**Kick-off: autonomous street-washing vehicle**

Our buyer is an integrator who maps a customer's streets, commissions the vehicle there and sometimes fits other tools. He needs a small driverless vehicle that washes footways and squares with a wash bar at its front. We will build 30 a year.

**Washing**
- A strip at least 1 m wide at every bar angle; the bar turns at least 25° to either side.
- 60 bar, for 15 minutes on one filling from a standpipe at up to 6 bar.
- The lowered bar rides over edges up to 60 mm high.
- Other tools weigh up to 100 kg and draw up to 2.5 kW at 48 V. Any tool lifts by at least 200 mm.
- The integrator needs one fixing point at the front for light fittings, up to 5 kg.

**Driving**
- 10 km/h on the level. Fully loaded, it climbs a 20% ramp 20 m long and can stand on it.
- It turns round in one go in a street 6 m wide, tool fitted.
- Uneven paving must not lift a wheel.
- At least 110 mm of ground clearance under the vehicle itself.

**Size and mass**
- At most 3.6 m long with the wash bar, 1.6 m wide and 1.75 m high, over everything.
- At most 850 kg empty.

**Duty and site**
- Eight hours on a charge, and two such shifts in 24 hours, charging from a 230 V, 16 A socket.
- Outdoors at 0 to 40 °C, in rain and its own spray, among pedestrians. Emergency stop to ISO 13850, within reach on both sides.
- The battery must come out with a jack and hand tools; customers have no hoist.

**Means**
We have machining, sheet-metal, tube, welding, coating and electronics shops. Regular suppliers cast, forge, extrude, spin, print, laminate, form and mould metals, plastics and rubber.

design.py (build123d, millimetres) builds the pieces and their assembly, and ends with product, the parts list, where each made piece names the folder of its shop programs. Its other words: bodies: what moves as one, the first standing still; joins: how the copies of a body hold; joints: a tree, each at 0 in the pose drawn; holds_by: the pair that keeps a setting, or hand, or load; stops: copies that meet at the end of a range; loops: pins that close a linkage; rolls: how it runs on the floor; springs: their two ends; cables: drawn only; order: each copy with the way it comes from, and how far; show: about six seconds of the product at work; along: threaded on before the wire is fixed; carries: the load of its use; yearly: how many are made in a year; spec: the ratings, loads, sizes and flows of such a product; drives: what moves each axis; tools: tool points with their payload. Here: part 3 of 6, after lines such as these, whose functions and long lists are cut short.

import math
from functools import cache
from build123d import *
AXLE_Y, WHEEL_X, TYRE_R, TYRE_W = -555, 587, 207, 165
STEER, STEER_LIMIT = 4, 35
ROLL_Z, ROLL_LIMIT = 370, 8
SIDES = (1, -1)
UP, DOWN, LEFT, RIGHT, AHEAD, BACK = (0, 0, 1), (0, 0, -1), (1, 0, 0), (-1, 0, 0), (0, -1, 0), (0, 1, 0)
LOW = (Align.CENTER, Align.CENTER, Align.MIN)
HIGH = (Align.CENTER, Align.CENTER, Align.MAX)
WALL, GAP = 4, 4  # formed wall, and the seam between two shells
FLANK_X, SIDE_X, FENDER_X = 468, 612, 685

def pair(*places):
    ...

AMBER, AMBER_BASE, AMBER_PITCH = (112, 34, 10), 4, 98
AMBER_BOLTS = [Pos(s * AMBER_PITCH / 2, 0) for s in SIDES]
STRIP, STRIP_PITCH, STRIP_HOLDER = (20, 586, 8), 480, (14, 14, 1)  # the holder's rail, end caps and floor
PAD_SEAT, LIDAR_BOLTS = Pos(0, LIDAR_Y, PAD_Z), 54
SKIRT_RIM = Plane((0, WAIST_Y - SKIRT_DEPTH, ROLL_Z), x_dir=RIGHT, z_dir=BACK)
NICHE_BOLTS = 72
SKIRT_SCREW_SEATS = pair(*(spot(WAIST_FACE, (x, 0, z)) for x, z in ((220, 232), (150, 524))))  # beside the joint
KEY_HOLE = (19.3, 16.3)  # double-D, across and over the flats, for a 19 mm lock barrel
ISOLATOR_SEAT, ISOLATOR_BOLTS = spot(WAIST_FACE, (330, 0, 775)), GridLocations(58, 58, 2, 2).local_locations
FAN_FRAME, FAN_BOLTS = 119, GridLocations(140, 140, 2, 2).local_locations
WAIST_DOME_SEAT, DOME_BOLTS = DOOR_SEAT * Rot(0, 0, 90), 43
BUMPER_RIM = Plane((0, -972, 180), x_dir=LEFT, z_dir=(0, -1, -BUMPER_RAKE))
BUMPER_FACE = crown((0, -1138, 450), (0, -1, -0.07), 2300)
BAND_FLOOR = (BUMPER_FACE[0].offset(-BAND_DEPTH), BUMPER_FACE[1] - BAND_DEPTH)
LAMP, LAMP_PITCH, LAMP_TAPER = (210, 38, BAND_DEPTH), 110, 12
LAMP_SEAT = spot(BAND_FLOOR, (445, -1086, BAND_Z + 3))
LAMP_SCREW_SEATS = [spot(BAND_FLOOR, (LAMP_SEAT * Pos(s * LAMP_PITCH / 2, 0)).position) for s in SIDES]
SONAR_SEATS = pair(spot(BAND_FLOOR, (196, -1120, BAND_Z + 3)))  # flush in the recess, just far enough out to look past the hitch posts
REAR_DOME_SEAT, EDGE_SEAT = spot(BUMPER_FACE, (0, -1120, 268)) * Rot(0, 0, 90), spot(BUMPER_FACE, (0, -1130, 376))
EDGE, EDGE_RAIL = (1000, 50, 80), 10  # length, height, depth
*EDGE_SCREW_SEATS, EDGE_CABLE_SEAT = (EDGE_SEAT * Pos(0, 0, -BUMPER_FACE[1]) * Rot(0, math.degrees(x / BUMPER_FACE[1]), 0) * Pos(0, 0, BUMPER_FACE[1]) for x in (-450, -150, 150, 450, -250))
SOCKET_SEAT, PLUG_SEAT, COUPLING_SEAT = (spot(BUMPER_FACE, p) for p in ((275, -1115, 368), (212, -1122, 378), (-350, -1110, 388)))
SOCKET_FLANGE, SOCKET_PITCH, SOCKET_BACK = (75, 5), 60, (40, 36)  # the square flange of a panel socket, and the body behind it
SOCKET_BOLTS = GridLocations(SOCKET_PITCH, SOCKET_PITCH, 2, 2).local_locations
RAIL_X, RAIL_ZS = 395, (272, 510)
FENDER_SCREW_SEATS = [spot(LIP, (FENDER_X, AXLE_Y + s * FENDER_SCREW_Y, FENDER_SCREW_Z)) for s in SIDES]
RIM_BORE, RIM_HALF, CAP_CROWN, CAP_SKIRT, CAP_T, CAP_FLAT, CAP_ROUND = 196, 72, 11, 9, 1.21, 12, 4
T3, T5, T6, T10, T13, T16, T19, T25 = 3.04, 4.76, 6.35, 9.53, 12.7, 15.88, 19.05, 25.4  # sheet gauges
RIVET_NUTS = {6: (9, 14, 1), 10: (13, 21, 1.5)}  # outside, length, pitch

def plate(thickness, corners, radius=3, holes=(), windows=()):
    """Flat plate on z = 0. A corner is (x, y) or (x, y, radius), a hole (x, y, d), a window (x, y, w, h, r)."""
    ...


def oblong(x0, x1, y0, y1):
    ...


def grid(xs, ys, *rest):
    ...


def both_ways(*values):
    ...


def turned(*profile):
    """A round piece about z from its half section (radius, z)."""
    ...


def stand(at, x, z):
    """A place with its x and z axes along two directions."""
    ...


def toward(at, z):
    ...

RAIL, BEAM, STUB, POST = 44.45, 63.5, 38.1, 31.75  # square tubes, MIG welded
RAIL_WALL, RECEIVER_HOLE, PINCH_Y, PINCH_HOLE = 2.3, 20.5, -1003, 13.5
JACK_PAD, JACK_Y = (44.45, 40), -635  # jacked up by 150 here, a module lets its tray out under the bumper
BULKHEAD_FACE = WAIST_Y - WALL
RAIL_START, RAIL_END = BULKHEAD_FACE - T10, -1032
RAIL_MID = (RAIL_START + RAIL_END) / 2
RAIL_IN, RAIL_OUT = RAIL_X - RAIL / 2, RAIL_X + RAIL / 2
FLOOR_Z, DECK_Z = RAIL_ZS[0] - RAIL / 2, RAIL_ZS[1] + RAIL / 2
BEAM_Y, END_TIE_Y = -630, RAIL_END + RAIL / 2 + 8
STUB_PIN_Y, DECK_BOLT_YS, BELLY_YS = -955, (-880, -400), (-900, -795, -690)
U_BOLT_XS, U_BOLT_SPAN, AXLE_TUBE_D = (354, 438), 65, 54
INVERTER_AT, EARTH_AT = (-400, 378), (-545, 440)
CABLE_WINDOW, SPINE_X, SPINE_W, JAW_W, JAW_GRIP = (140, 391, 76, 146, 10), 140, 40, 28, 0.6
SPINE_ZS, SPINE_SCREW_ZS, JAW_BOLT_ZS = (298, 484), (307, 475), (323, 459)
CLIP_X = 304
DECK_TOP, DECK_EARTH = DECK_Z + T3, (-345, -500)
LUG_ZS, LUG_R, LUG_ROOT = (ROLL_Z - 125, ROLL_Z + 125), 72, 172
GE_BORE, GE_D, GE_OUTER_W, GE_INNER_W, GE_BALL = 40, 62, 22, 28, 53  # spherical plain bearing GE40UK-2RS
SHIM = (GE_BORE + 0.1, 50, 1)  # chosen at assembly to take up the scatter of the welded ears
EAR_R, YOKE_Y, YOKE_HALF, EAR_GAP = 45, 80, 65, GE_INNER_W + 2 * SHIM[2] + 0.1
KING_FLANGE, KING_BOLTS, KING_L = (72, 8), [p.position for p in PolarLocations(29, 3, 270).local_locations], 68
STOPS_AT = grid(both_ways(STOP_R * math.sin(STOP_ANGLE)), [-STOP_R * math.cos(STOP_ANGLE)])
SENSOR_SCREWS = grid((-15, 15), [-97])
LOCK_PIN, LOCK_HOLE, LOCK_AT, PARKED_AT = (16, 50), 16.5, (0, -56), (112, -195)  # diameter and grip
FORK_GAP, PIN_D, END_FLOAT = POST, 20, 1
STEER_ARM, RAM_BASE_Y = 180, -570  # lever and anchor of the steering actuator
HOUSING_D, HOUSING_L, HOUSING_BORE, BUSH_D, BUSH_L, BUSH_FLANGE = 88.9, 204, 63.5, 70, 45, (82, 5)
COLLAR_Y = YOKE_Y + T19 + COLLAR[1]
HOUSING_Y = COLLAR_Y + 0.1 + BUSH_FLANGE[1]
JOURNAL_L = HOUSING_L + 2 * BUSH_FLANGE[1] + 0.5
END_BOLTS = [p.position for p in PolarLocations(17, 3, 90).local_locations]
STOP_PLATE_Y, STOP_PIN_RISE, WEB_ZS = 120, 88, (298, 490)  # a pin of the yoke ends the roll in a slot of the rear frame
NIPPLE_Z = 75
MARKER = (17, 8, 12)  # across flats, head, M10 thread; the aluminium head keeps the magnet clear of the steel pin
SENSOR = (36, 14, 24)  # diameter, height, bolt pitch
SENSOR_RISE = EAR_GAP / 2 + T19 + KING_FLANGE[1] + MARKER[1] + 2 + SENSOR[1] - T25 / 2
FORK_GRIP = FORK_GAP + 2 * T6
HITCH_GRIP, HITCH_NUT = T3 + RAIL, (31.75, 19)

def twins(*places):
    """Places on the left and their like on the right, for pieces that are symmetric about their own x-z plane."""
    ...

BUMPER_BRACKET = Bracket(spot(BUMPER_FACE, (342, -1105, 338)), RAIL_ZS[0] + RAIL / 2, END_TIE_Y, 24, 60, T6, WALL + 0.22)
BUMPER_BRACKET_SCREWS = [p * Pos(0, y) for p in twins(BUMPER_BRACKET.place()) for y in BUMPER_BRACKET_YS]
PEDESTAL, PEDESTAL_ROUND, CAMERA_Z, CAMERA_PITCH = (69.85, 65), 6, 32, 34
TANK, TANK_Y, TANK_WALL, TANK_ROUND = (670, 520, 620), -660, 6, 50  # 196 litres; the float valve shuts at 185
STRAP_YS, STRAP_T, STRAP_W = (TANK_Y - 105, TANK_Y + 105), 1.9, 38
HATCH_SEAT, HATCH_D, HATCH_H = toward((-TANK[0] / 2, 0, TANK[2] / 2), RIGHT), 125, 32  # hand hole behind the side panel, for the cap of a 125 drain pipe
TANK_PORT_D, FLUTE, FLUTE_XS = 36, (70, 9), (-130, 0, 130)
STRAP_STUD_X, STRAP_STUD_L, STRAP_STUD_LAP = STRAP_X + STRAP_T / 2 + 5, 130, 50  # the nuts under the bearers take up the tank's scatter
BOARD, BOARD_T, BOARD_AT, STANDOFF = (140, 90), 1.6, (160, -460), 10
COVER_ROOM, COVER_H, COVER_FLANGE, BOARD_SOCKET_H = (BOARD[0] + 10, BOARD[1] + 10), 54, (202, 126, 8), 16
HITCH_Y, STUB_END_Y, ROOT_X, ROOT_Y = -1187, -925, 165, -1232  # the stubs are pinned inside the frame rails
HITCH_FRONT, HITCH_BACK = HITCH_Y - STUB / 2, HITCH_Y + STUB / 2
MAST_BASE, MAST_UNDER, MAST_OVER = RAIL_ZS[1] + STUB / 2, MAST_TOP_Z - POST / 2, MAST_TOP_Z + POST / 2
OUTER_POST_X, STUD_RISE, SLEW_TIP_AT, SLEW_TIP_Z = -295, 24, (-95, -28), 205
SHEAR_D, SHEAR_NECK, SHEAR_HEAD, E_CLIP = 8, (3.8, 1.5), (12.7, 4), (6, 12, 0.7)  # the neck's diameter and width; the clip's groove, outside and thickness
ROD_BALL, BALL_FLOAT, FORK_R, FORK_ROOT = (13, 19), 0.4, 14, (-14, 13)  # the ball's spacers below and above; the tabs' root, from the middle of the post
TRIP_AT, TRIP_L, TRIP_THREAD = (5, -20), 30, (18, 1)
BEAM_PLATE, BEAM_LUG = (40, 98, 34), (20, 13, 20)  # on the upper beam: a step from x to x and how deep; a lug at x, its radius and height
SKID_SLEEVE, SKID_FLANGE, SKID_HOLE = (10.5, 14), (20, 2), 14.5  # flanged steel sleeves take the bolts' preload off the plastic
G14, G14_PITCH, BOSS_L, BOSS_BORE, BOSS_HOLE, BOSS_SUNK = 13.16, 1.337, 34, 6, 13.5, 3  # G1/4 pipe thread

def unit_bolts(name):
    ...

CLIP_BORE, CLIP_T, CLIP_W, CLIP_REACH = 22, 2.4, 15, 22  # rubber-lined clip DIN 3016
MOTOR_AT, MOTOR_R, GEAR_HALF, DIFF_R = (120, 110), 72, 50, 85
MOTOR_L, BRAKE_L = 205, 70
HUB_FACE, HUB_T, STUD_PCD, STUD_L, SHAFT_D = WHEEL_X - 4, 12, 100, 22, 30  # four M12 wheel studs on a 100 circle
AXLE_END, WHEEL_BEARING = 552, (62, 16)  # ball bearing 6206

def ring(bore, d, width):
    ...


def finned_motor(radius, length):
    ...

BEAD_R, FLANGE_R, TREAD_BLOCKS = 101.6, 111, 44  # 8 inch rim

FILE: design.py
def make_tyre():
    half, seat = TYRE_W / 2, RIM_HALF - 4
    with BuildPart() as tyre:
        with BuildSketch(Plane.XZ) as section:
            with BuildLine():
                Polyline((TYRE_R, 0), (TYRE_R, half - 32))
                TangentArc((TYRE_R, half - 32), (TYRE_R - 26, half - 3), tangent=(0, 1))
                ThreePointArc((TYRE_R - 26, half - 3), (150, half), (FLANGE_R + 3, RIM_HALF + 2))
                Polyline((FLANGE_R + 3, RIM_HALF + 2), (FLANGE_R + 1, seat), (BEAD_R, seat), (BEAD_R, seat - 12), (150, half - 8), (TYRE_R - 28, half - 12), (TYRE_R - 14, half - 32), (TYRE_R - 14, 0), (TYRE_R, 0))
            make_face()
            with Locations((TYRE_R, 16), (TYRE_R, 44)):
                Rectangle(12, 6, mode=Mode.SUBTRACT)
            mirror(about=Plane.XZ)
        revolve(axis=Axis.Z)
        with Locations(*[(0, 0, s * (half - 14)) for s in SIDES]), PolarLocations(TYRE_R + 2, TREAD_BLOCKS):
            Box(22, 8, 30, mode=Mode.SUBTRACT)
    return tyre.part


# ---------------------------------------------------------------- centre bearings and angle sensor
def make_joint_bearing_outer():
    with BuildPart() as outer:
        Cylinder(GE_D / 2, GE_OUTER_W)
        Sphere(GE_BALL / 2 + 0.03, mode=Mode.SUBTRACT)
    return outer.part


def make_joint_bearing_inner():
    with BuildPart() as inner:
        Sphere(GE_BALL / 2)
        Cylinder(GE_D / 2, GE_INNER_W, mode=Mode.INTERSECT)
        Hole(GE_BORE / 2)
    return inner.part

def make_bearing_shim():
    return ring(*SHIM)


def make_angle_sensor():
    with BuildPart() as sensor:
        Cylinder(SENSOR[0] / 2, SENSOR[1], align=HIGH)
        Cylinder(5, 14, align=LOW)
        with GridLocations(0, SENSOR[2], 1, 2):
            Cylinder(2, 9, align=HIGH, mode=Mode.SUBTRACT)
    return sensor.part


def make_magnet():
    with BuildPart() as magnet:
        with BuildSketch():
            RegularPolygon(MARKER[0] / 2, 6, major_radius=False)
        extrude(amount=MARKER[1])
        Cylinder(5, MARKER[2], align=HIGH)
    return magnet.part


def make_lock_pin():
    """Drawn with its balls let in."""
    r, grip = LOCK_PIN[0] / 2, LOCK_PIN[1]
    return turned((0, -grip - 12), (r - 2, -grip - 12), (r, -grip - 9), (r, 0), (13, 0), (13, 5), (9, 8), (9, 20), (17, 24), (17, 30), (5, 31), (5, 35), (0, 35))


def make_grease_nipple():
    with BuildPart() as nipple:
        add(turned((0, -5.5), (3, -5.5), (3, 3), (2.2, 5), (3.2, 8), (2, 10), (0, 10)))
        with BuildSketch():
            RegularPolygon(3.5, 6, major_radius=False)
        extrude(amount=3)
    return nipple.part


# ---------------------------------------------------------------- linear actuators
# closed length between the eyes, stroke, tube, rod, motor (diameter, length, offset along the base pin)
STEER_RAM = (458, 225, 60, 30, (72, 190, 66))
SLEW_RAM = (340, 120, 40, 20, (74, 190, 62))
EYE_R, EYE_W, BALL_D, GEARBOX_Z, GLAND, PISTON = 17, FORK_GAP - END_FLOAT, 22, 38, 15, 12
BALL_NECK, BALL_TOP = 12, 13
# The lift actuator stands on the lower arm, and its rod is screwed into a spring strut that hangs from the mast. The tool's weight keeps the strut
# on its rebound stop
FLOAT_TRAVEL, STRUT_D, STRUT_ROD, STRUT_JOINT, STRUT_END = 60, 45, 20, 225, 405
SPRING_D, SPRING_WIRE, SPRING_TURNS, SPRING_Z, SPRING_FREE = 66, 8, 13, (48, 262), 230  # 11 N/mm: 180 N as it sits, 850 N at the bump stop
LIFT_RAM, LIFT_MOTOR_TURN = (492 - STRUT_JOINT, 129, 38, 28, (74, 175, 64)), 120  # its closed length ends at the rod's shoulder
ROD_THREAD = (20, 1.5, 20)


def ram_eye(ball, way):
    """The eye at the origin, its pin along x and its shank along z."""
    with BuildPart() as eye:
        Cylinder(EYE_R, 10 if ball else EYE_W, rotation=(0, 90, 0))
        with Locations((0, 0, way * GEARBOX_Z / 2)):
            Box(10 if ball else 22, 18 if ball else 24, GEARBOX_Z)
        if ball:
            Sphere(BALL_D / 2 + 0.04, mode=Mode.SUBTRACT)
        else:
            Cylinder(PIN_D / 2, EYE_W, rotation=(0, 90, 0), mode=Mode.SUBTRACT)
    return eye.part


def ram_bore(spec, eye=GEARBOX_Z):
    """Where the room for the nut starts and ends; eye is what the rod's end takes of the closed length."""
    closed, stroke = spec[:2]
    end = closed - eye - 4 - GLAND
    return end - stroke - PISTON, end


def ram_case(spec, ball=False, eye=GEARBOX_Z, turn=0):
    """Turn sets the motor round the tube, from the base pin."""
    _, _, tube, rod, (d, length, apart) = spec
    start, end = ram_bore(spec, eye)
    with BuildPart() as case:
        add(ram_eye(ball, 1))
        with Locations((0, 0, GEARBOX_Z)):
            Cylinder(tube / 2, end + GLAND - GEARBOX_Z, align=LOW)
        with BuildSketch(Rot(0, 0, turn) * Pos(apart / 2 + 2, 0, GEARBOX_Z)):
            SlotCenterToCenter(apart - 14, d - 8)
        extrude(amount=36)
        with Locations(Rot(0, 0, turn) * Pos(apart, 0, GEARBOX_Z)):
            add(turned((0, 0), (d / 2, 0), (d / 2, 62), (d / 2 - 2, 64), (d / 2 - 2, length - 22), (d / 2, length - 20), (d / 2, length - 5), (d / 2 - 6, length), (14, length), (14, length + 6), (0, length + 6)))
        with Locations((0, 0, start)):
            Cylinder(rod / 2 + 4, end - start, align=LOW, mode=Mode.SUBTRACT)
            Cylinder(rod / 2 + 0.05, end + GLAND - start, align=LOW, mode=Mode.SUBTRACT)
    return case.part


def ram_rod(spec, ball=False):
    rod, length = spec[3], spec[0] - ram_bore(spec)[0]
    with BuildPart() as part:
        add(ram_eye(ball, -1))
        with Locations((0, 0, -length)):
            Cylinder(rod / 2, length - GEARBOX_Z + 4, align=LOW)
            Cylinder(rod / 2 + 3.95, PISTON, align=LOW)
    return part.part


def make_steering_actuator():
    _, length, apart = STEER_RAM[4]
    with BuildPart() as case:
        add(ram_case(STEER_RAM))
        with Locations((apart, 0, GEARBOX_Z + length + 6)):  # lever that frees the brake, beside the waist's window
            Cylinder(5, 12, align=LOW)
            with Locations((0, 22, 12)):
                Box(10, 56, 5, align=LOW)
    return case.part


def make_steering_rod():
    return ram_rod(STEER_RAM)


def make_lift_actuator():
    return ram_case(LIFT_RAM, eye=0, turn=LIFT_MOTOR_TURN)


def make_lift_rod():
    """Origin on the shoulder of its threaded end."""
    r, low, (d, _, tip) = LIFT_RAM[3] / 2, ram_bore(LIFT_RAM, 0)[0] - LIFT_RAM[0], ROD_THREAD
    return turned((0, low), (r + 3.95, low), (r + 3.95, low + PISTON), (r, low + PISTON), (r, 0), (d / 2, 0), (d / 2, tip - 1), (d / 2 - 1, tip), (0, tip))


STRUT_TOP, STRUT_BORE, SEAT_R, SEAT_T = SPRING_Z[0] + FLOAT_TRAVEL, 32, (SPRING_D + SPRING_WIRE) / 2, 8


def make_float_rod():
    """Eye, upper spring seat and piston of the strut."""
    r, seat, piston = STRUT_ROD / 2, SPRING_Z[0], STRUT_TOP + GLAND
    with BuildPart() as rod:
        add(ram_eye(False, 1))
        add(turned((0, GEARBOX_Z - 2), (18, GEARBOX_Z - 2), (SEAT_R, seat - 4), (SEAT_R, seat), (r, seat), (r, piston), (STRUT_BORE / 2 - 0.05, piston),
                   (STRUT_BORE / 2 - 0.05, piston + PISTON), (0, piston + PISTON)))
    return rod.part


def make_float_tube():
    """Body of the strut with the lower spring seat; its dust tube slides over the actuator."""
    r, seat, room, inner = STRUT_D / 2, SPRING_Z[1], STRUT_TOP + GLAND, LIFT_RAM[2] / 2 + 1
    floor, socket = room + PISTON + FLOAT_TRAVEL + 2, STRUT_JOINT - ROD_THREAD[2] - 2
    return turned((STRUT_ROD / 2 + 0.05, STRUT_TOP), (r, STRUT_TOP), (r, seat), (SEAT_R, seat), (SEAT_R, seat + 4), (r, seat + SEAT_T), (r, STRUT_END), (inner, STRUT_END),
                  (inner, STRUT_JOINT), (ROD_THREAD[0] / 2, STRUT_JOINT), (ROD_THREAD[0] / 2, socket), (0, socket), (0, floor), (STRUT_BORE / 2, floor),
                  (STRUT_BORE / 2, room), (STRUT_ROD / 2 + 0.05, room))


def make_float_spring():
    """Its ends are ground flat."""
    low, high = SPRING_Z
    with BuildPart() as coil:
        with BuildLine():
            helix = Helix((high - low - 2) / SPRING_TURNS, high - low - 2, SPRING_D / 2, center=(0, 0, low + 1))
        with BuildSketch(Plane(helix @ 0, z_dir=helix % 0)):
            Circle(SPRING_WIRE / 2)
        sweep(is_frenet=True)
        split(bisect_by=Plane.XY.offset(low), keep=Keep.TOP)
        split(bisect_by=Plane.XY.offset(high), keep=Keep.BOTTOM)
    return coil.part


def make_slew_actuator():
    d, length, apart = SLEW_RAM[4]
    with BuildPart() as case:
        add(ram_case(SLEW_RAM, ball=True))
        with Locations(*[(apart, 0, GEARBOX_Z + z) for z in (40, length - 12)]):  # seams of the motor's end shields
            Cylinder(d / 2 + 1, 1.5, mode=Mode.SUBTRACT)
            Cylinder(d / 2 - 1, 1.5)
        with Locations(*[(apart, y, GEARBOX_Z + length) for y in both_ways(d / 2 - 12)]):  # heads of its two tie screws
            Cylinder(4.5, 3.5, align=LOW)
            with Locations((0, 0, 3.5)):
                Box(9, 1.2, 2.4, mode=Mode.SUBTRACT)
    return case.part


def make_slew_rod():
    return ram_rod(SLEW_RAM, ball=True)


def make_ram_ball():
    """Ball of the base eye, with its spacers, for an M10 bolt."""
    with BuildPart() as ball:
        Sphere(BALL_D / 2)
        add(turned((0, -STUD_RISE), (12, -STUD_RISE), (12, 5 - STUD_RISE), (7, -BALL_TOP), (7, BALL_TOP - 3), (9, BALL_TOP - 1), (9, BALL_TOP), (0, BALL_TOP)))
        Hole(5.25)
    return ball.part


def make_rod_ball():
    """Ball of the rod's eye, with its spacers."""
    (low, high), r = ROD_BALL, BALL_NECK / 2
    with BuildPart() as ball:
        Sphere(BALL_D / 2)
        add(turned((0, -low), (r + 1.5, -low), (r + 1.5, 1 - low), (r, 2.5 - low), (r, high - 5), (r + 2, high - 3), (r + 2, high), (0, high)))
        Hole(SHEAR_D / 2)
    return ball.part


def make_trip_switch():
    """Its sensing face lies on z = 0."""
    r = TRIP_THREAD[0] / 2
    return turned((0, -TRIP_L), (r - 0.5, -TRIP_L), (r, 0.5 - TRIP_L), (r, -0.5), (r - 0.5, 0), (0, 0))


# ---------------------------------------------------------------- water parts
PUMP_Y, PUMP_FEET, PUMP_AXIS_Z, PORT_Z = -870, grid((-230, 110), (-70, 70)), 86, 168
PUMP_PORT_XS, PUMP_HEAD = (150, 225), (130, 90, 160)
G34, G38 = (26.44, 1.814), (16.66, 1.337)  # G3/4 and G3/8 pipe threads


def pump_motor():
    with BuildPart() as motor:
        add(plate(8, oblong(-250, 130, -90, 90), 10))
        add(toward((20, 0, PUMP_AXIS_Z), RIGHT) * finned_motor(78, 270))
        with Locations((-170, 0, PUMP_AXIS_Z + 85)):  # terminal box
            Box(70, 70, 44)
        with Locations(*PUMP_FEET):
            Cylinder(8, 16, align=LOW)
            Cylinder(3, 13, align=LOW, mode=Mode.SUBTRACT)
    return motor.part


def make_pump():
    w, d, h = PUMP_HEAD
    with BuildPart() as pump:
        add(pump_motor())
        with Locations(toward((20, 0, PUMP_AXIS_Z), LEFT)):  # crankcase
            Cylinder(62, 104, align=LOW)
        with BuildSketch(Plane((sum(PUMP_PORT_XS) / 2, 0, 32))):
            RectangleRounded(w, d, 10)
        extrude(amount=h)
        with Locations((PUMP_PORT_XS[1], -15, 32 + h)):  # unloader
            Cylinder(16, 34, align=LOW)
        for x, (thread, _) in zip(PUMP_PORT_XS, (G34, G38)):
            with Locations(toward((x, d / 2, PORT_Z), BACK)):
                Cylinder(thread / 2, 16, align=HIGH, mode=Mode.SUBTRACT)
    return pump.part


def inline(thread, hexagon, length, tail, bore):
    """A fitting that screws in along -z, with a hose tail at its far end."""
    with BuildPart() as fitting:
        add(turned((0, -12), (thread / 2, -12), (thread / 2, 0), (tail / 2, 0), (tail / 2, length + 22), (0, length + 22)))
        with BuildSketch():
            RegularPolygon(hexagon / 2, 6, major_radius=False)
        extrude(amount=length)
        Hole(bore / 2)
    return fitting.part


def make_strainer():
    with BuildPart() as strainer:
        add(inline(G34[0], 36, 60, 19, 14))
        with Locations(toward((0, -12, 34), AHEAD)):
            Cylinder(22, 75, align=LOW)
            Cylinder(6, 95, align=LOW)  # drain cock
            with Locations((0, 0, 86)):
                Box(30, 5, 8)
    return strainer.part


def make_water_valve():
    with BuildPart() as valve:
        add(inline(G38[0], 27, 60, 12, 8))
        with Locations((0, 32, 32)):
            Box(32, 40, 36)
    return valve.part


VALVE_DROP, VALVE_TAIL = 62, 50


def make_shut_off_valve():
    """Angle valve; its hose tail points to +y."""
    with BuildPart() as valve:
        Cylinder(G34[0] / 2, 12, align=HIGH)
        with BuildSketch():
            RegularPolygon(16, 6, major_radius=False)
        extrude(amount=VALVE_DROP + 16)
        with Locations(toward((0, 0, VALVE_DROP), BACK)):
            Cylinder(9.5, VALVE_TAIL, align=LOW)
            Cylinder(6.5, VALVE_TAIL, align=LOW, mode=Mode.SUBTRACT)
        with Locations((0, 0, VALVE_DROP + 8)):
            Cylinder(7, 2 * VALVE_DROP, align=HIGH, mode=Mode.SUBTRACT)
        with Locations((0, -19, 34)):  # stem and lever
            Box(12, 8, 12)
            with Locations((26, -5, 0)):
                Box(64, 3, 14)
    return valve.part


def make_filler_tail():
    return inline(G34[0], 32, 10, 19, 14)


def make_level_sensor():
    with BuildPart() as sensor:
        add(turned((0, -12), (G34[0] / 2, -12), (G34[0] / 2, 0), (7, 0), (7, 26), (0, 26)))
        with BuildSketch():
            RegularPolygon(16, 6, major_radius=False)
        extrude(amount=14)
    return sensor.part


def make_strap_stud():
    with BuildPart() as stud:
        Cylinder(5, STRAP_STUD_L, align=HIGH)
    return stud.part


TANK_SOCKET_H, INLET_DEPTH = 12, 14  # the inlet's socket is threaded from both sides


def make_tank_socket(depth=TANK_WALL):
    r = TANK_PORT_D / 2 - 0.1
    return turned((G34[0] / 2, -depth), (r, -depth), (r, 0), (28, 0), (28, 4), (21, 5), (21, TANK_SOCKET_H), (G34[0] / 2, TANK_SOCKET_H))


def make_float_valve():
    """Its float rides in the upright cage; it is drawn open."""
    with BuildPart() as valve:
        add(turned((0, -12), (G34[0] / 2, -12), (G34[0] / 2, 0), (16, 0), (16, 36), (0, 36)))
        with Locations(toward((0, -20, 34), BACK)):
            Cylinder(23, 68, align=LOW)
            Cylinder(7, 20, align=LOW, mode=Mode.SUBTRACT)
        with Locations((0, 0, -12)):
            Cylinder(6.5, 50, align=LOW, mode=Mode.SUBTRACT)
    return valve.part


def make_breather():
    with BuildPart() as breather:
        add(turned((7, -12), (G34[0] / 2, -12), (G34[0] / 2, 0), (16, 0), (16, 10), (24, 12), (24, 30), (20, 34), (0, 34), (0, 28), (7, 28)))
        with Locations((0, 0, 20)):
            Cylinder(5, 50, rotation=(0, 90, 0), mode=Mode.SUBTRACT)
    return breather.part


HATCH_CAP = (5, 26)  # wall and skirt


def make_hatch_cap():
    """z = 0 lies on the end of the neck."""
    r, (t, skirt) = HATCH_D / 2, HATCH_CAP
    return turned((0, 0), (r, 0), (r, -skirt), (r + t, -skirt), (r + t, t - 2), (r + t - 2, t), (0, t))


def make_hatch_band():
    r = HATCH_D / 2 + HATCH_CAP[0]
    with BuildPart() as band:
        add(Pos(0, 0, -6) * ring(2 * r, 2 * r + 1.6, 12))
        with Locations((0, r + 5.5, 0)):
            Cylinder(5.3, 26, rotation=(0, 90, 0))
    return band.part


NOZZLE_SEAT, NOZZLE_BORE = 8, 0.53  # nine pass 10.6 L/min at 60 bar; from 74 high, each 110 degree fan is 210 wide


def make_nozzle():
    """Cap nozzle; z = 0 is where it seats on the end of its boss."""
    with BuildPart() as nozzle:
        with BuildSketch(Plane.XY.offset(-NOZZLE_SEAT)):
            RegularPolygon(8.5, 6, major_radius=False)
        extrude(amount=NOZZLE_SEAT + 3)
        add(turned((0, 3), (8, 3), (7, 7), (4, 10), (0, 10)))
        Cylinder(G14 / 2, NOZZLE_SEAT, align=HIGH, mode=Mode.SUBTRACT)
        Cylinder(2.5, 7, align=LOW, mode=Mode.SUBTRACT)
        Hole(NOZZLE_BORE / 2)
        with Locations((0, 0, 10)):  # slot that spreads the jet into a fan
            Box(12, 1.2, 4, mode=Mode.SUBTRACT)
    return nozzle.part


ELBOW_Z, ELBOW_L = 34, 46


def make_inlet_swivel():
    with BuildPart() as elbow:
        with BuildSketch(Plane.XY.offset(-NOZZLE_SEAT)):
            RegularPolygon(9.5, 6, major_radius=False)
        extrude(amount=20)
        Cylinder(7, ELBOW_Z, align=LOW)
        with Locations((0, 0, ELBOW_Z)):
            Cylinder(9.5, 20)
        with Locations(toward((0, 0, ELBOW_Z), BACK)):
            Cylinder(7, ELBOW_L, align=LOW)
            Cylinder(2.8, ELBOW_L, align=LOW, mode=Mode.SUBTRACT)
        Cylinder(G14 / 2, NOZZLE_SEAT, align=HIGH, mode=Mode.SUBTRACT)
        Cylinder(3, ELBOW_Z + 4, align=LOW, mode=Mode.SUBTRACT)
    return elbow.part


# ---------------------------------------------------------------- sensors, lamps and panel fittings
LIDAR, LIDAR_BAND, CAMERA = (100, 100), (26, 66), (104, 58, 56)
DOME_D, DOME_H, DOME_FOOT = 100, 44, 4


def make_roof_lidar():
    r, h, (low, high) = LIDAR[0] / 2, LIDAR[1], LIDAR_BAND
    with BuildPart() as lidar:
        add(turned((0, 0), (r - 2, 0), (r, 2), (r, low), (r - 6, low), (r - 6, high), (r, high), (r, h - 3), (r - 3, h), (0, h)))
        with Locations(toward((0, r - 4, low / 2), BACK)):  # capped service socket
            Cylinder(9, 30, align=LOW)
        with GridLocations(LIDAR_BOLTS, LIDAR_BOLTS, 2, 2):
            Cylinder(3, 12, align=LOW, mode=Mode.SUBTRACT)
    return lidar.part


def make_lidar_window():
    return ring(LIDAR[0] - 12, LIDAR[0] - 2, LIDAR_BAND[1] - LIDAR_BAND[0])


def make_camera():
    w, h, d = CAMERA
    with BuildPart() as camera:
        with BuildSketch():
            RectangleRounded(w, h, 9)
        extrude(amount=d)
        chamfer(camera.edges().group_by(Axis.Z)[-1], 2)
        with BuildSketch(Plane.XY.offset(d)):
            SlotOverall(w - 18, h - 26)
        extrude(amount=-4, mode=Mode.SUBTRACT)
        with BuildSketch(Plane.XY.offset(d - 16)):  # seam of the bezel
            Rectangle(w + 2, h + 2)
            RectangleRounded(w - 2, h - 2, 8, mode=Mode.SUBTRACT)
        extrude(amount=1, mode=Mode.SUBTRACT)
        with Locations((0, 0, d)), GridLocations(w - 18, h - 16, 2, 2):  # its sunk screws
            Hole(2.5, 1.5)
        with GridLocations(CAMERA_PITCH, 0, 2, 1):
            Cylinder(3, 12, align=LOW, mode=Mode.SUBTRACT)
    return camera.part


def make_camera_glass():
    with BuildPart() as glass:
        with BuildSketch():
            SlotOverall(CAMERA[0] - 18, CAMERA[1] - 26)
        extrude(amount=3)
    return glass.part


def make_aerial():
    with BuildPart() as aerial:
        add(turned((0, 0), (52, 0), (52, 8), (46, 13), (0, 13)))
        with GridLocations(LIDAR_BOLTS, LIDAR_BOLTS, 2, 2):
            Cylinder(3, 11, align=LOW, mode=Mode.SUBTRACT)
    return aerial.part


def make_dome_lidar():
    r = DOME_D / 2
    with BuildPart() as lidar:
        add(turned((0, 0), (r, 0), (r, 18), (r - 1.5, 19), (r - 1.5, 21), (r, 22), (r, DOME_H - 8), (r - 5, DOME_H), (0, DOME_H)))
        with Locations(*[(x, 0, DOME_H) for x in both_ways(DOME_BOLTS)]):
            CounterBoreHole(2.1, 4, DOME_H - DOME_FOOT)
    return lidar.part


def make_lidar_dome():
    with BuildPart() as dome:
        with Locations((0, 0, -6)):
            Sphere(36)
        split(bisect_by=Plane.XY)
    return dome.part


def make_amber_lamp():
    w, h, t = AMBER
    with BuildPart() as lamp:
        with BuildSketch():
            RectangleRounded(w, h, 6)
        extrude(amount=AMBER_BASE)
        with Locations(*AMBER_BOLTS):
            Hole(2.1)
    return lamp.part


def make_amber_lens():
    with BuildPart() as lens:
        with BuildSketch():
            RectangleRounded(AMBER_PITCH - 14, AMBER[1] - 8, 6)
        extrude(amount=AMBER[2])
        fillet(lens.edges().group_by(Axis.Z)[-1], 4)
    return lens.part


def make_light_strip():
    w, length, t = STRIP
    with BuildPart() as strip:
        Box(w, length, t, align=LOW)
        fillet(strip.edges().group_by(Axis.Z)[-1], 3)
        with GridLocations(0, STRIP_PITCH, 1, 2):
            Cylinder(2, 7, align=LOW, mode=Mode.SUBTRACT)
    return strip.part


def make_strip_holder():
    (w, length, t), (rail, cap, floor) = STRIP, STRIP_HOLDER
    with BuildPart() as holder:
        with Locations((-rail / 2, 0, 0)):
            Box(w + rail, length + 2 * cap, t + floor, align=LOW)
        chamfer(holder.edges().group_by(Axis.Z)[-1].sort_by(Axis.X)[:3], 6)
        with Locations((0, 0, floor)):
            Box(w, length, t, align=LOW, mode=Mode.SUBTRACT)
        Hole(4)
        with GridLocations(0, STRIP_PITCH, 1, 2):
            Hole(2.25)
    return holder.part


LAMP_BOLTS = [LAMP_SEAT.inverse() * s for s in LAMP_SCREW_SEATS]


def make_bumper_lamp():
    (w, h, t), radius = LAMP, BAND_FLOOR[1]
    with BuildPart() as lamp:
        with BuildSketch(Plane.XY.offset(-10)) as outline:
            Polygon((-w / 2, h / 2), (-w / 2, LAMP_TAPER - h / 2), (0, -h / 2), (w / 2, LAMP_TAPER - h / 2), (w / 2, h / 2), align=None)
            fillet(outline.vertices(), 4)
        extrude(amount=30)
        with Locations(Plane((0, 0, -radius), x_dir=DOWN, z_dir=BACK)):
            Cylinder(radius + t, 2 * h, mode=Mode.INTERSECT)
            Cylinder(radius + 0.02, 2 * h, mode=Mode.SUBTRACT)
        with Locations(*LAMP_BOLTS):
            Cylinder(2, 14, mode=Mode.SUBTRACT)
        with Locations((0, 0, t)):  # groove between the two lenses
            Box(4, h - 14, 2, mode=Mode.SUBTRACT)
    return lamp.part


EDGE_BOLTS = [EDGE_SEAT.inverse() * s for s in EDGE_SCREW_SEATS]


def edge_profile(start, end, nose):
    """A length of the safety edge's section, bent to the bumper's crown."""
    (length, height, _), radius = EDGE, BUMPER_FACE[1]
    turn, axis = math.degrees(length / radius), Pos(0, 0, -radius)
    with BuildPart() as profile:
        with BuildSketch(axis * Rot(0, -turn / 2, 0) * Plane.ZY.location) as section:
            Polygon(*oblong(radius + start, radius + end, -height / 2, height / 2), align=None)
            if nose:
                fillet(section.vertices().group_by(Axis.X)[-1], nose)
        revolve(axis=Axis(axis.position, BACK), revolution_arc=turn)
    return profile.part


def make_edge_rail():
    with BuildPart() as rail:
        add(edge_profile(0.02, EDGE_RAIL, 0))
        with Locations(*EDGE_BOLTS):
            Cylinder(3, EDGE_RAIL - 1, align=LOW, mode=Mode.SUBTRACT)
    return rail.part


def make_safety_edge():
    return edge_profile(EDGE_RAIL, EDGE[2], 20)


# thread, pitch and length behind the panel; what stands in front is each fitting's own
PANEL_THREADS = {"Stop button": (22, 1, 40), "Sonar": (18, 1, 36), "Key switch": (19, 1, 30), "Tool plug": (20, 1.5, 26), "Water coupling": (20, 1.5, 30),
                 "Board socket": (12, 1, 14), "Panel coupler": (12, 1, 22)}
NUT_H, KEY_FLATS = 6, KEY_HOLE[1] - 0.3


def panel_fitting(name, *front, bore=0):
    d, _, length = PANEL_THREADS[name]
    return turned((bore / 2, -length), (d / 2, -length), (d / 2, 0), *front, (bore / 2, front[-1][1]))


def make_stop_button():
    return panel_fitting("Stop button", (15, 0), (15, 5), (9, 5), (9, 10), (20, 10), (20, 15), (17, 19), (9, 21))


def make_sonar():
    return panel_fitting("Sonar", (11.5, 0), (11.5, 0.5), (10.5, 1.2), (9, 1.2), (8.5, 0.6))


def make_key_switch():
    with BuildPart() as switch:
        add(panel_fitting("Key switch", (14, 0), (14, 4), (11, 7)))
        with Locations(*[(s * (KEY_FLATS + 4) / 2, 0, 0) for s in SIDES]):  # flats of the barrel
            Box(4, 20, PANEL_THREADS["Key switch"][2], align=HIGH, mode=Mode.SUBTRACT)
        with BuildSketch(Plane.YZ):
            with Locations((0, 18)):
                RectangleRounded(22, 26, 7)
            with Locations((0, 24)):
                Circle(3, mode=Mode.SUBTRACT)
        extrude(amount=1.2, both=True)
        with Locations((0, -14.5, 24)):  # ring
            Torus(12, 1)
        with BuildSketch(Plane.YZ):  # the spare key hangs on it
            with Locations((-35, 24)):
                RectangleRounded(24, 22, 7)
            with Locations((-60, 24)):
                RectangleRounded(32, 8, 2)
        extrude(amount=1.2, both=True)
    return switch.part


def make_tool_socket():
    with BuildPart() as socket:
        (side, t), (d, length) = SOCKET_FLANGE, SOCKET_BACK
        with BuildSketch():
            RectangleRounded(side, side, 7)
            with Locations(*SOCKET_BOLTS):
                Circle(2.25, mode=Mode.SUBTRACT)
        extrude(amount=t)
        add(turned((0, -length), (d / 2, -length), (d / 2, 0), (32, 0), (32, 44), (36, 45), (36, 58), (33, 61), (0, 61)))
        with Locations((0, 36, 44), (0, -36, 50)):  # hinge and finger tab of the lid
            Box(22, 12, 14)
    return socket.part


def make_tool_plug():
    return panel_fitting("Tool plug", (17, 0), (17, 4), (14, 5), (14, 26), (10, 28), (8, 40))


def make_water_coupling():
    return panel_fitting("Water coupling", (15, 0), (15, 5), (11, 6), (11, 12), (14, 13), (14, 30), (8, 32), (8, 42), bore=8)


ISOLATOR_FLANGE, ISOLATOR_BODY = (76, 12), (40, 50)


def make_isolator():
    (side, t), (d, length) = ISOLATOR_FLANGE, ISOLATOR_BODY
    with BuildPart() as switch:
        add(plate(t, oblong(-side / 2, side / 2, -side / 2, side / 2), 8))
        add(turned((0, -length), (d / 2, -length), (d / 2, t), (30, t), (26, t + 3), (26, 24), (0, 24)))
        with Locations(*ISOLATOR_BOLTS):
            Cylinder(2.5, 11, align=LOW, mode=Mode.SUBTRACT)
        with BuildSketch(Plane.YZ):  # handle, with its eye for a padlock
            with Locations((0, 32)):
                RectangleRounded(64, 24, 6)
            with Locations((20, 34)):
                Circle(4, mode=Mode.SUBTRACT)
        extrude(amount=6, both=True)
    return switch.part


def make_board_socket():
    return panel_fitting("Board socket", (9, 0), (9, 4), (6, 4), (6, BOARD_SOCKET_H))


def make_panel_coupler():
    return panel_fitting("Panel coupler", (9, 0), (9, 4), (6, 4), (6, BOARD_SOCKET_H))


FAN_DEPTH, OUTLET_DEPTH = 44, 16


def air_filter(depth, hub=0):
    """Its mat and blades are left out."""
    with BuildPart() as fan:
        with BuildSketch():
            RectangleRounded(160, 160, 8)
            with GridLocations(0, 16, 1, 7):
                Rectangle(112, 10, mode=Mode.SUBTRACT)
        extrude(amount=14)
        with BuildSketch():
            RectangleRounded(FAN_FRAME, FAN_FRAME, 6)
            Circle(57, mode=Mode.SUBTRACT)
            if hub:
                Circle(hub)
        extrude(amount=-depth)
        with Locations(*FAN_BOLTS):
            Cylinder(2.5, 11, align=LOW, mode=Mode.SUBTRACT)
    return fan.part


def make_filter_fan():
    return air_filter(FAN_DEPTH, 22)


def make_outlet_filter():
    return air_filter(OUTLET_DEPTH)


def make_back_nut(d):
    with BuildPart() as nut:
        with BuildSketch():
            RegularPolygon(d / 2 + 3 + d // 40 * 2, 6, major_radius=False)
            Circle(d / 2, mode=Mode.SUBTRACT)
        extrude(amount=NUT_H)
    return nut.part


NICHE_TAIL = 44


def make_niche_inlet():
    """Flanged inlet with a round cap: the water filler behind, the charging inlet in front."""
    with BuildPart() as inlet:
        add(turned((0, -NICHE_TAIL), (11, -NICHE_TAIL), (11, -20), (22, -18), (22, 0), (58, 0), (58, 16), (65, 18), (65, 32), (60, 38), (0, 40)))
        with GridLocations(NICHE_BOLTS, NICHE_BOLTS, 2, 2):
            Cylinder(2.5, 11, align=LOW, mode=Mode.SUBTRACT)
    return inlet.part


# ---------------------------------------------------------------- screws, nuts and washers
CAP_HEADS = {4: (7, 3), 6: (10, 5), 8: (13, 6), 10: (16, 8)}  # head diameter, key
BUTTON_HEADS = {3: (5.7, 1.65, 2), 4: (7.6, 2.2, 2.5), 5: (9.5, 2.75, 3), 6: (10.5, 3.3, 4)}  # diameter, height, key
HEXAGONS = {4: (7, 2.8, 3.2, 5), 6: (10, 4, 5.2, 7), 8: (13, 5.3, 6.8, 9.2), 10: (16, 6.4, 8.4, 11.4), 12: (18, 7.5, 10.8, 14.4)}  # across flats; bolt head, nut and lock nut heights


def keyed(body, top, key):
    with BuildPart() as screw:
        add(body)
        with BuildSketch(Plane.XY.offset(top)):
            RegularPolygon(key / 2, 6, major_radius=False)
        extrude(amount=-top * 0.55, mode=Mode.SUBTRACT)
    return screw.part


def shank(d, length):
    return [(0, -length), (d / 2 - 0.4, -length), (d / 2, 0.4 - length), (d / 2, 0)]


def make_cap_screw(d, length):
    head, key = CAP_HEADS[d]
    return keyed(turned(*shank(d, length), (head / 2, 0), (head / 2, 0.9 * d), (head / 2 - 0.1 * d, d), (0, d)), d, key)


def make_button_screw(d, length):
    head, h, key = BUTTON_HEADS[d]
    return keyed(turned(*shank(d, length), (head / 2, 0), (head / 2, 0.15 * h), (head * 0.45, 0.4 * h), (key * 0.62, h), (0, h)), h, key)


def hexagon(d, height):
    with BuildPart() as part:
        with BuildSketch():
            RegularPolygon(HEXAGONS[d][0] / 2, 6, major_radius=False)
        extrude(amount=height)
    return part.part


def make_bolt(d, length):
    with BuildPart() as bolt:
        add(hexagon(d, HEXAGONS[d][1]))
        add(turned(*shank(d, length), (0, 0)))
    return bolt.part


def make_nut(d):
    with BuildPart() as nut:
        add(hexagon(d, HEXAGONS[d][2]))
        Cylinder(HEXAGONS[d][0] * 0.42, HEXAGONS[d][3], align=LOW)
        Hole(d / 2)
    return nut.part


def make_rivet_nut(d, length=0):  # without its bulge
    outside, length = RIVET_NUTS[d][0], length or RIVET_NUTS[d][1]
    return turned((d / 2, 0), (outside / 2, 0), (outside / 2, 0.5 - length), (outside / 2 - 0.5, -length), (d / 2, -length))


PIN_WASHER, PANEL_WASHER = (13, 24, 2.5), (6.4, 18, 1.6)
WASHERS = {4: (4.3, 9, 0.8), 6: (6.4, 12, 1.6), 10: (10.5, 20, 2)}


def make_washer(d):
    return ring(*WASHERS[d])


def make_pin_washer():
    return ring(*PIN_WASHER)


def make_skid_sleeve(length):
    """The flange stands on z = 0."""
    bore, outside = (d / 2 for d in SKID_SLEEVE)
    rim, top = SKID_FLANGE[0] / 2, SKID_FLANGE[1]
    return turned((bore, -length), (outside, -length), (outside, 0), (rim, 0), (rim, top), (bore, top))


def make_e_clip():
    groove, outside, t = E_CLIP
    with BuildPart() as clip:
        add(ring(groove, outside, t))
        Box(outside, 0.8 * groove, t, align=(Align.MIN, Align.CENTER, Align.MIN), mode=Mode.SUBTRACT)
    return clip.part


def make_panel_washer():
    return ring(*PANEL_WASHER)


def make_standoff():
    return ring(3, 4.2, STANDOFF)


# ================================================================ where each piece goes, in the order of assembly
# Screws that have no lock nut go in with thread locker, pipe threads with sealant.
AT, BODIES, JOINS, GROUPS, MAIN = {}, {"frame": []}, [], [], []
FLIP, OUTWARD, BEHIND = Rot(0, 180, 0), "outward", "behind"
STEERED = Rot(0, 0, STEER)
REAR = STEERED * Rot(0, 0, 180)


def aim(place, way=UP):
    """A direction of a place, in the product."""
    return [round(v, 5) for v in (place * Pos(*way)).position - place.position]


def point(place, *at):
    return [round(v, 3) for v in (place * Pos(*at)).position]


def join(kind, copies, *others):
    """Joins each copy to its partner in every list of others; a short list is gone through again."""
    for partners in others:
        JOINS.extend([copies[k % len(copies)], partners[k % len(partners)], kind] for k in range(max(len(copies), len(partners))))


class Bench:
    """A run of assembly steps, with the body that the pieces belong to and the place that they are measured from."""

    def __init__(self, body, at=Location(), steps=None):
        self.body, self.at, self.steps = body, at, [] if steps is None else steps

    def aside(self, at=Location(), body=None):
        return Bench(body or self.body, self.at * at)

    def fit(self, piece, *places, body=None):
        known = AT.setdefault(piece, [])
        known.extend(self.at * p for p in places)
        copies = [f"{piece}-{k + 1}" for k in range(len(known) - len(places), len(known))]
        BODIES.setdefault(body or self.body, []).extend(copies)
        return copies

    def step(self, copies, way, travel=60):
        self.steps.append({"put": copies, "from": aim(self.at, way), "travel": travel} if self.steps else {"put": copies})

    def put(self, piece, *places, way=None, travel=60, body=None, singly=False):
        """Copies come along their own z, or from BEHIND it, from the side that they are on (OUTWARD), or along a way."""
        copies, runs = self.fit(piece, *places, body=body), {}
        for copy, p in zip(copies, places):
            own = {None: aim(p), BEHIND: aim(p, DOWN), OUTWARD: LEFT if p.position.X > 0 else RIGHT}
            runs.setdefault((tuple(own.get(way, way)), singly and copy), []).append(copy)
        for (run, _), some in runs.items():
            self.step(some, run, travel)
        return copies

    def take(self, name, bench, way, travel):
        GROUPS.append({"group": name, "steps": bench.steps})
        self.step(["@" + name], way, travel)

    def screw(self, *seats, length=16, lift=0, travel=22, singly=False):
        return self.put(f"Screw M6x{length}", *(s * Pos(0, 0, lift) for s in seats), travel=travel, singly=singly)

    def rivet_nuts(self, d, pieces, *seats, kind=""):
        join("crimp", self.put(f"Rivet nut M{d}{kind}", *seats, travel=2 * d + 8), pieces)

    def panel_screw(self, *seats, length=16, travel=22):
        self.put("Panel washer", *seats, travel=travel)
        self.screw(*seats, length=length, lift=PANEL_WASHER[2], travel=travel)

    def bolt(self, d, length, grip, *seats, room=2):
        self.put(f"Bolt M{d}x{length}", *seats, travel=length + 2, singly=True)
        self.put(f"Lock nut M{d}", *(s * Pos(0, 0, -grip) * FLIP for s in seats), travel=length - grip + room, singly=True)

    def pin(self, piece, grip, *seats):
        pins = self.put(piece, *seats, travel=grip + 25)
        ends = [s * Pos(0, 0, -grip) * FLIP for s in seats]
        self.put("Pin washer", *ends, travel=24)
        self.put("Lock nut M12", *(e * Pos(0, 0, PIN_WASHER[2]) for e in ends), travel=22)
        return pins

    def fitting(self, piece, seat, radius=None, sheet=WALL):
        """A panel fitting with its back nut, which bears with its corners on a crowned panel."""
        d, _, length = PANEL_THREADS[piece]
        self.put(piece, seat, travel=length + 10)
        self.put(f"Back nut M{d}", inside(seat * Pos(0, 0, WALL - sheet), radius, d * 0.58 + 6), travel=length + 2)

    def through_bolts(self, seat, places, flange, radius=None):
        """M4 screws through a flange and a shell."""
        backs = [inside(seat * p, radius, abs(p.position.X) + 5) for p in places]
        self.put("Screw M4x16", *(seat * p * Pos(0, 0, flange) for p in places))
        self.put("Washer M4", *backs, travel=12)
        self.put("Lock nut M4", *(p * Pos(0, 0, WASHERS[4][2]) for p in backs), travel=12)

    def dome(self, seat, radius=None):
        self.step(self.fit("Dome lidar", seat) + self.fit("Lidar dome", seat * Pos(0, 0, DOME_H)), aim(seat), 30)
        self.through_bolts(seat * Rot(0, 0, -90), [Pos(0, y) for y in both_ways(DOME_BOLTS)], DOME_FOOT, radius)

    def unit(self, name, seat, travel=40):
        """A boxed unit with four screws from behind its plate."""
        copies = self.put(name, seat, travel=travel)
        self.screw(*(seat * Pos(x, y, -T3) * FLIP for x, y in unit_bolts(name)), length=12)
        return copies


def inside(seat, radius=None, across=0):
    return seat * Pos(0, 0, -WALL - (across ** 2 / (2 * radius) if radius else 0)) * FLIP


def along_y(x, y, z):
    return stand((x, y, z), BACK, UP)


def upright(x, y, z):
    return stand((x, y, z), UP, BACK)


def sideways(x, y=0, z=0):
    """A plate whose outline is drawn in y and z."""
    return stand((x, y, z), BACK, LEFT)

def fork(x):
    """Where the two plates of a fork about x start."""
    return x + FORK_GAP / 2, x - FORK_GAP / 2 - T6


def half_frame(bench, bulkhead_piece):
    """MIG welded in a jig."""
    wall = bench.put(bulkhead_piece, stand((0, BULKHEAD_FACE, 0), LEFT, AHEAD))
    lower = bench.put("Lower rail", *(along_y(x, RAIL_MID, RAIL_ZS[0]) for x in both_ways(RAIL_X)), way=AHEAD)
    upper = bench.put("Upper rail", *(along_y(x, RAIL_MID, RAIL_ZS[1]) for x in both_ways(RAIL_X)), way=AHEAD)
    join("weld", lower + upper, wall)
    ties = bench.put("Waist tie", *(Pos(0, RAIL_START - RAIL / 2, z) for z in RAIL_ZS), way=AHEAD, travel=800)
    join("weld", ties, wall, [lower[0], upper[0]], [lower[1], upper[1]])
    end_tie = bench.put("End tie", Pos(0, END_TIE_Y, RAIL_ZS[0]))
    join("weld", end_tie, lower)
    join("weld", bench.put("Axle seat", Pos(0, AXLE_Y, FLOOR_Z - T10), Pos(0, AXLE_Y, FLOOR_Z - T10) * Rot(0, 0, 180), way=DOWN), lower)
    join("weld", bench.put("Jack pad", *(Pos(x, JACK_Y, FLOOR_Z) for x in both_ways(RAIL_X)), way=DOWN), lower)
    sides = bench.put("Side plate", sideways(RAIL_OUT), sideways(-RAIL_OUT - T3), way=OUTWARD)
    join("weld", sides, lower, upper)
    beam = bench.put("Cross beam", Pos(0, BEAM_Y, ROLL_Z), way=AHEAD, travel=450)
    join("weld", beam, sides)
    for s, side in zip(SIDES, sides):
        join("weld", bench.put("Outrigger", *(toward((s * (FENDER_X - WALL), *tuple(p.position)[1:]), (s, 0, 0)) for p in FENDER_SCREW_SEATS)), [side])
    return wall, beam, (lower, upper, end_tie), sides


def skirt(bench, piece):
    bench.put(piece, SKIRT_RIM.location, travel=330)
    bench.panel_screw(*SKIRT_SCREW_SEATS, length=12)


def ram(bench, name, spec, base, tip, pin_way):
    """Case and rod of an actuator between two eyes; gives their copies and the stroke that is left each way."""
    run = Vector(tip) - Vector(base)
    across = Vector(pin_way) - run.normalized() * Vector(pin_way).dot(run.normalized())
    place = stand(base, across, run)
    copies = bench.fit(f"{name} actuator", place, body=f"{name.lower()} case") + bench.fit(f"{name} rod", place * Pos(0, 0, run.length), body=f"{name.lower()} rod")
    return copies, place, [round(spec[0] - run.length, 2), round(spec[0] + spec[1] - run.length, 2)]


# ---------------------------------------------------------------- frames and centre joint
front, rear = Bench("frame", steps=MAIN), Bench("rear", REAR, MAIN)
wall, beam, front_rails, side_plates = half_frame(front, "Front bulkhead")
lugs = front.put("Joint lug", Pos(0, 0, LUG_ZS[0]), Pos(0, 0, LUG_ZS[1]) * FLIP, way=BACK)
join("weld", lugs, wall)
for lug, z, turn in zip(lugs, LUG_ZS, (Location(), FLIP)):
    join("weld", front.put("Steering stop", *(Pos(0, 0, z) * turn * Pos(*at, 3 - T25 / 2) for at in STOPS_AT), travel=30), [lug])
HITCH_PINS = [toward((s * (RAIL_OUT + T3), STUB_PIN_Y, z), (s, 0, 0)) for z in RAIL_ZS for s in SIDES]
join("weld", front.put("Pin boss", *(p * Pos(0, 0, -HITCH_GRIP) * FLIP for p in HITCH_PINS), travel=25), front_rails[0] + front_rails[1])
PINCH_SEATS = [Pos(0, PINCH_Y - STUB_PIN_Y, 0) * p for p in HITCH_PINS]
join("weld", front.put("Hitch nut", *PINCH_SEATS, travel=25), side_plates)
join("weld", front.put("Ram lug", *(Pos(STEER_ARM, RAM_BASE_Y, z) for z in fork(ROLL_Z)), way=BACK), beam)
for lug, z, way in zip(lugs, LUG_ZS, (UP, DOWN)):
    rings = front.fit("Joint bearing outer", Pos(0, 0, z)) + front.fit("Joint bearing inner", Pos(0, 0, z), body="yoke")
    front.step(rings, way, 40)
    join("press", rings[:1], [lug])
STEER_BASE, STEER_TIP = (STEER_ARM, RAM_BASE_Y, ROLL_Z), point(STEERED, STEER_ARM, 0, ROLL_Z)
steer_ram, STEER_CASE, STEER_STROKE = ram(front, "Steering", STEER_RAM, STEER_BASE, STEER_TIP, UP)
front.step(steer_ram, BACK, 400)
front.pin("Pivot pin", FORK_GRIP, Pos(STEER_ARM, RAM_BASE_Y, ROLL_Z + FORK_GRIP / 2))
skirt(front, "Steering skirt")

yoke = Bench("yoke", STEERED)
back = yoke.put("Yoke plate", stand((0, YOKE_Y + T19, ROLL_Z), LEFT, AHEAD))
join("weld", yoke.put("Trunnion", stand((0, COLLAR_Y, ROLL_Z), LEFT, BACK)), back)
stop_pin = yoke.put("Roll stop", toward((0, YOKE_Y + 5, ROLL_Z + STOP_PIN_RISE), BACK))
join("weld", stop_pin, back)
join("weld", yoke.put("Steering arm", *(Pos(0, 0, z) for z in fork(ROLL_Z)), way=AHEAD), back)
join("weld", yoke.put("Stop ear", Pos(0, 0, LUG_ZS[0] + EAR_GAP / 2), Pos(0, 0, LUG_ZS[1] - EAR_GAP / 2 - T19), way=AHEAD), back)
join("weld", yoke.put("Yoke ear", Pos(0, 0, LUG_ZS[0] - EAR_GAP / 2 - T19), Pos(0, 0, LUG_ZS[1] + EAR_GAP / 2), way=AHEAD), back)
centre = Bench("yoke", STEERED, MAIN)
centre.take("yoke", yoke, BACK, 200)
KING_SEATS = [Pos(0, 0, LUG_ZS[0] - EAR_GAP / 2 - T19) * FLIP, Pos(0, 0, LUG_ZS[1] + EAR_GAP / 2 + T19)]
centre.put("Bearing shim", *(Pos(0, 0, z + s * (GE_INNER_W + SHIM[2]) / 2 - SHIM[2] / 2) for z in LUG_ZS for s in SIDES), way=RIGHT, travel=110)
centre.put("King pin", *KING_SEATS, travel=75)
centre.put("Cap screw M6x20", *(s * Pos(p.X, p.Y, KING_FLANGE[1]) for s in KING_SEATS for p in KING_BOLTS), travel=25)
centre.put("Sensor magnet", KING_SEATS[1] * Pos(0, 0, KING_FLANGE[1]), travel=20)
centre.pin("Pivot pin", FORK_GRIP, Pos(STEER_ARM, 0, ROLL_Z + FORK_GRIP / 2))
SENSOR_SEAT = along_y(0, 0, LUG_ZS[1] + T25 / 2)
sensor = front.aside(SENSOR_SEAT)
sensor.put("Sensor bracket", Location())
sensor.put("Angle sensor", Pos(0, 0, SENSOR_RISE), way=DOWN)
sensor.put("Screw M4x10", *(Pos(0, y, SENSOR_RISE + T3) for y in both_ways(SENSOR[2] / 2)), travel=15)
front.take("angle sensor", sensor, UP, 60)
front.screw(*(Pos(*s, LUG_ZS[1] + T25 / 2 + T3) for s in SENSOR_SCREWS))
join("rests", front.put("Lock pin", Pos(*PARKED_AT, LUG_ZS[0] + T25 / 2), travel=64), lugs[:1])

tail = rear.aside()
wall, _, rear_rails, _ = half_frame(tail, "Rear bulkhead")
bearers = tail.put("Deck bearer", *(Pos(0, y, DECK_Z - POST / 2) for y in STRAP_YS))
join("weld", bearers, rear_rails[1][:1], rear_rails[1][1:])
CLIP_SEAT = Pos(CLIP_X, STRAP_YS[1], DECK_Z - POST) * FLIP
tail.rivet_nuts(6, bearers[1:], CLIP_SEAT)
tail.put("Cable clip", CLIP_SEAT, travel=20)
tail.screw(CLIP_SEAT, length=12, lift=CLIP_T)
HOUSING_SEAT_AT = stand((0, -HOUSING_Y, ROLL_Z), LEFT, AHEAD)
housing = tail.put("Trunnion housing", HOUSING_SEAT_AT, way=BACK, travel=100)
join("weld", housing, wall)
webs = tail.put("Housing web", *(Pos(0, 0, z - T10 / 2) for z in WEB_ZS), way=BACK, travel=150)
stop_plate = tail.put("Stop plate", stand((0, -STOP_PLATE_Y, ROLL_Z), LEFT, AHEAD), way=BACK)
join("weld", webs, wall, stop_plate)
join("weld", stop_plate, housing)
join("press", tail.put("Trunnion bush", HOUSING_SEAT_AT * FLIP, HOUSING_SEAT_AT * Pos(0, 0, HOUSING_L)), housing)
tail.put("Grease nipple", HOUSING_SEAT_AT * toward((HOUSING_D / 2, 0, NIPPLE_Z), LEFT), travel=20)
skirt(tail, "Waist skirt")
rear.take("rear frame", tail, AHEAD, 260)
END_SEAT = stand((0, COLLAR_Y + JOURNAL_L, ROLL_Z), LEFT, BACK)
centre.put("End plate", END_SEAT, travel=30)
centre.put("Cap screw M10x30", *(END_SEAT * Pos(p.X, p.Y, T10) for p in END_BOLTS), travel=35)

# ---------------------------------------------------------------- running gear, bumpers and bays
MODULES = {"front": front, "rear": rear}
AXLE_AT = Pos(0, AXLE_Y, TYRE_R)
MOTOR_SEAT = AXLE_AT * stand((-GEAR_HALF, *MOTOR_AT), AHEAD, RIGHT)
INVERTER_SEATS = [stand((s * RAIL_OUT, *INVERTER_AT), (0, -s, 0), (-s, 0, 0)) for s in SIDES]
WHEELS, AXLES = {}, {}
for (end, module), (lower, upper, end_tie), s in zip(MODULES.items(), (front_rails, rear_rails), (-1, 1)):
    module.rivet_nuts(10, upper, *(Pos(x, y, DECK_Z) for y in DECK_BOLT_YS for x in both_ways(RAIL_X)))
    module.rivet_nuts(10, lower, *(Pos(x, y, FLOOR_Z) * FLIP for y in BELLY_YS for x in both_ways(RAIL_X)))
    module.rivet_nuts(6, end_tie, *BUMPER_BRACKET_SCREWS)
    clamp_at = stand((0, RAIL_START - T19 * (s < 0), 0), (s, 0, 0), (0, -s, 0))
    module.put("Clamp spine", clamp_at, way=AHEAD, travel=100)
    spine_seats = [toward((s * SPINE_X, RAIL_START - T19, z), AHEAD) for z in SPINE_SCREW_ZS]
    module.put("Panel washer", *spine_seats, travel=70)
    module.put("Washer M6", *(p * Pos(0, 0, PANEL_WASHER[2]) for p in spine_seats), travel=70)  # keeps the screw's tip clear of the skirt
    module.screw(*spine_seats, length=30, lift=PANEL_WASHER[2] + WASHERS[6][2], travel=70)
    for piece, way in (("Signal jaw", -s), ("Power jaw", s)):
        module.steps.append({"put": module.fit(piece, clamp_at), "path": [aim(module.at, move) for move in ((10 * way, 0, 0), (0, -100, 0))]})
    grip = SPINE_W + 2 * JAW_W
    heads, nuts = ([toward((s * (SPINE_X + side * grip / 2), RAIL_START - T19 / 2, z), (s * side, 0, 0)) for z in JAW_BOLT_ZS] for side in SIDES)
    module.put("Washer M6", *heads, *nuts, travel=10)
    module.put("Cap screw M6x110", *(p * Pos(0, 0, WASHERS[6][2]) for p in heads), travel=112)
    module.steps.append({"put": module.fit("Lock nut M6", *(p * Pos(0, 0, WASHERS[6][2]) for p in nuts)), "path": [aim(module.at, move) for move in ((-14 * s, 0, 0), (0, -100, 0))]})
    for seat in INVERTER_SEATS:
        module.unit("Inverter", seat, 110)
    axle = module.fit("Axle housing", AXLE_AT) + module.fit("Traction motor", MOTOR_SEAT) + module.fit("Motor brake", MOTOR_SEAT * Pos(0, 0, MOTOR_L))
    for s in SIDES:
        wheel = f"{end} {'left' if (s > 0) == (end == 'front') else 'right'} wheel"
        hub = WHEELS[wheel] = (module, AXLE_AT * stand((s * HUB_FACE, 0, 0), UP, (s, 0, 0)))
        axle += module.fit("Wheel bearing", hub[1] * Pos(0, 0, AXLE_END - HUB_FACE - 8 - WHEEL_BEARING[1])) + module.fit("Axle seal", hub[1] * Pos(0, 0, AXLE_END - HUB_FACE - 8))
        axle += module.fit("Half shaft", hub[1], body=wheel)
        AXLES[wheel] = [axle[0], axle[-1]]
    module.step(axle, DOWN, 250)
    module.put("U-bolt", *(Pos(x, AXLE_Y, TYRE_R) for x in both_ways(*U_BOLT_XS)), way=DOWN, travel=100)
    module.put("Lock nut M10", *(Pos(x, AXLE_Y + y, FLOOR_Z) for x, y in grid(both_ways(*U_BOLT_XS), both_ways(U_BOLT_SPAN / 2))), travel=20)
    bumper = module.aside()
    shell = bumper.put(f"{end.title()} bumper", BUMPER_RIM.location)
    join("glue", bumper.put("Bumper bracket", *twins(BUMPER_BRACKET.place()), way=BACK), shell)
    bumper.put("Head lamp" if end == "front" else "Tail lamp", *pair(LAMP_SEAT), travel=20)
    bumper.put("Screw M4x10", *(inside(s) for s in pair(*LAMP_SCREW_SEATS)), travel=15)
    for seat in SONAR_SEATS:
        bumper.fitting("Sonar", seat, BAND_FLOOR[1])
    if end == "front":
        bumper.put("Tool socket", SOCKET_SEAT, travel=SOCKET_BACK[1] + 10)
        bumper.through_bolts(SOCKET_SEAT, SOCKET_BOLTS, SOCKET_FLANGE[1], BUMPER_FACE[1])
        for piece, seat in (("Tool plug", PLUG_SEAT), ("Water coupling", COUPLING_SEAT)):
            bumper.fitting(piece, seat, BUMPER_FACE[1])
    else:
        bumper.dome(REAR_DOME_SEAT, BUMPER_FACE[1])
        bumper.step(bumper.fit("Edge rail", EDGE_SEAT) + bumper.fit("Safety edge", EDGE_SEAT), aim(EDGE_SEAT), 30)
        bumper.panel_screw(*(inside(s, BUMPER_FACE[1], 9) for s in EDGE_SCREW_SEATS), length=12)
    module.take(f"{end} bumper", bumper, AHEAD, 150)
    module.panel_screw(*(p * Pos(0, 0, T6) for p in BUMPER_BRACKET_SCREWS), length=20)
EARTH_BOLTS = [toward((-RAIL_OUT - T3, *EARTH_AT), RIGHT), Pos(*DECK_EARTH, DECK_TOP)]  # on bare metal, with the ring lugs under the nuts
front.bolt(8, 16, T3, EARTH_BOLTS[0], room=80)

mount = front.aside()
low = mount.put("Hitch beam", Pos(0, HITCH_Y, RAIL_ZS[0]))
posts = mount.put("Hitch post", *(upright(x, HITCH_Y, sum(RAIL_ZS) / 2) for x in (ROOT_X, -ROOT_X, OUTER_POST_X)), way=UP)
high = mount.put("Hitch beam", Pos(0, HITCH_Y, RAIL_ZS[1]))
join("weld", posts, low, high)
for z, bar in zip(RAIL_ZS, (low, high)):
    join("weld", mount.put("Hitch stub", *(along_y(x, (HITCH_BACK + STUB_END_Y) / 2, z) for x in both_ways(RAIL_X)), way=BACK), bar)
    join("weld", mount.put("Root lug", *(stand((x, ROOT_Y, z), DOWN, LEFT) for s in SIDES for x in fork(s * ROOT_X)), way=AHEAD), bar)
BEAM_LUG_AT = stand((BEAM_LUG[0], HITCH_Y, MAST_BASE + BEAM_LUG[2]), LEFT, AHEAD)
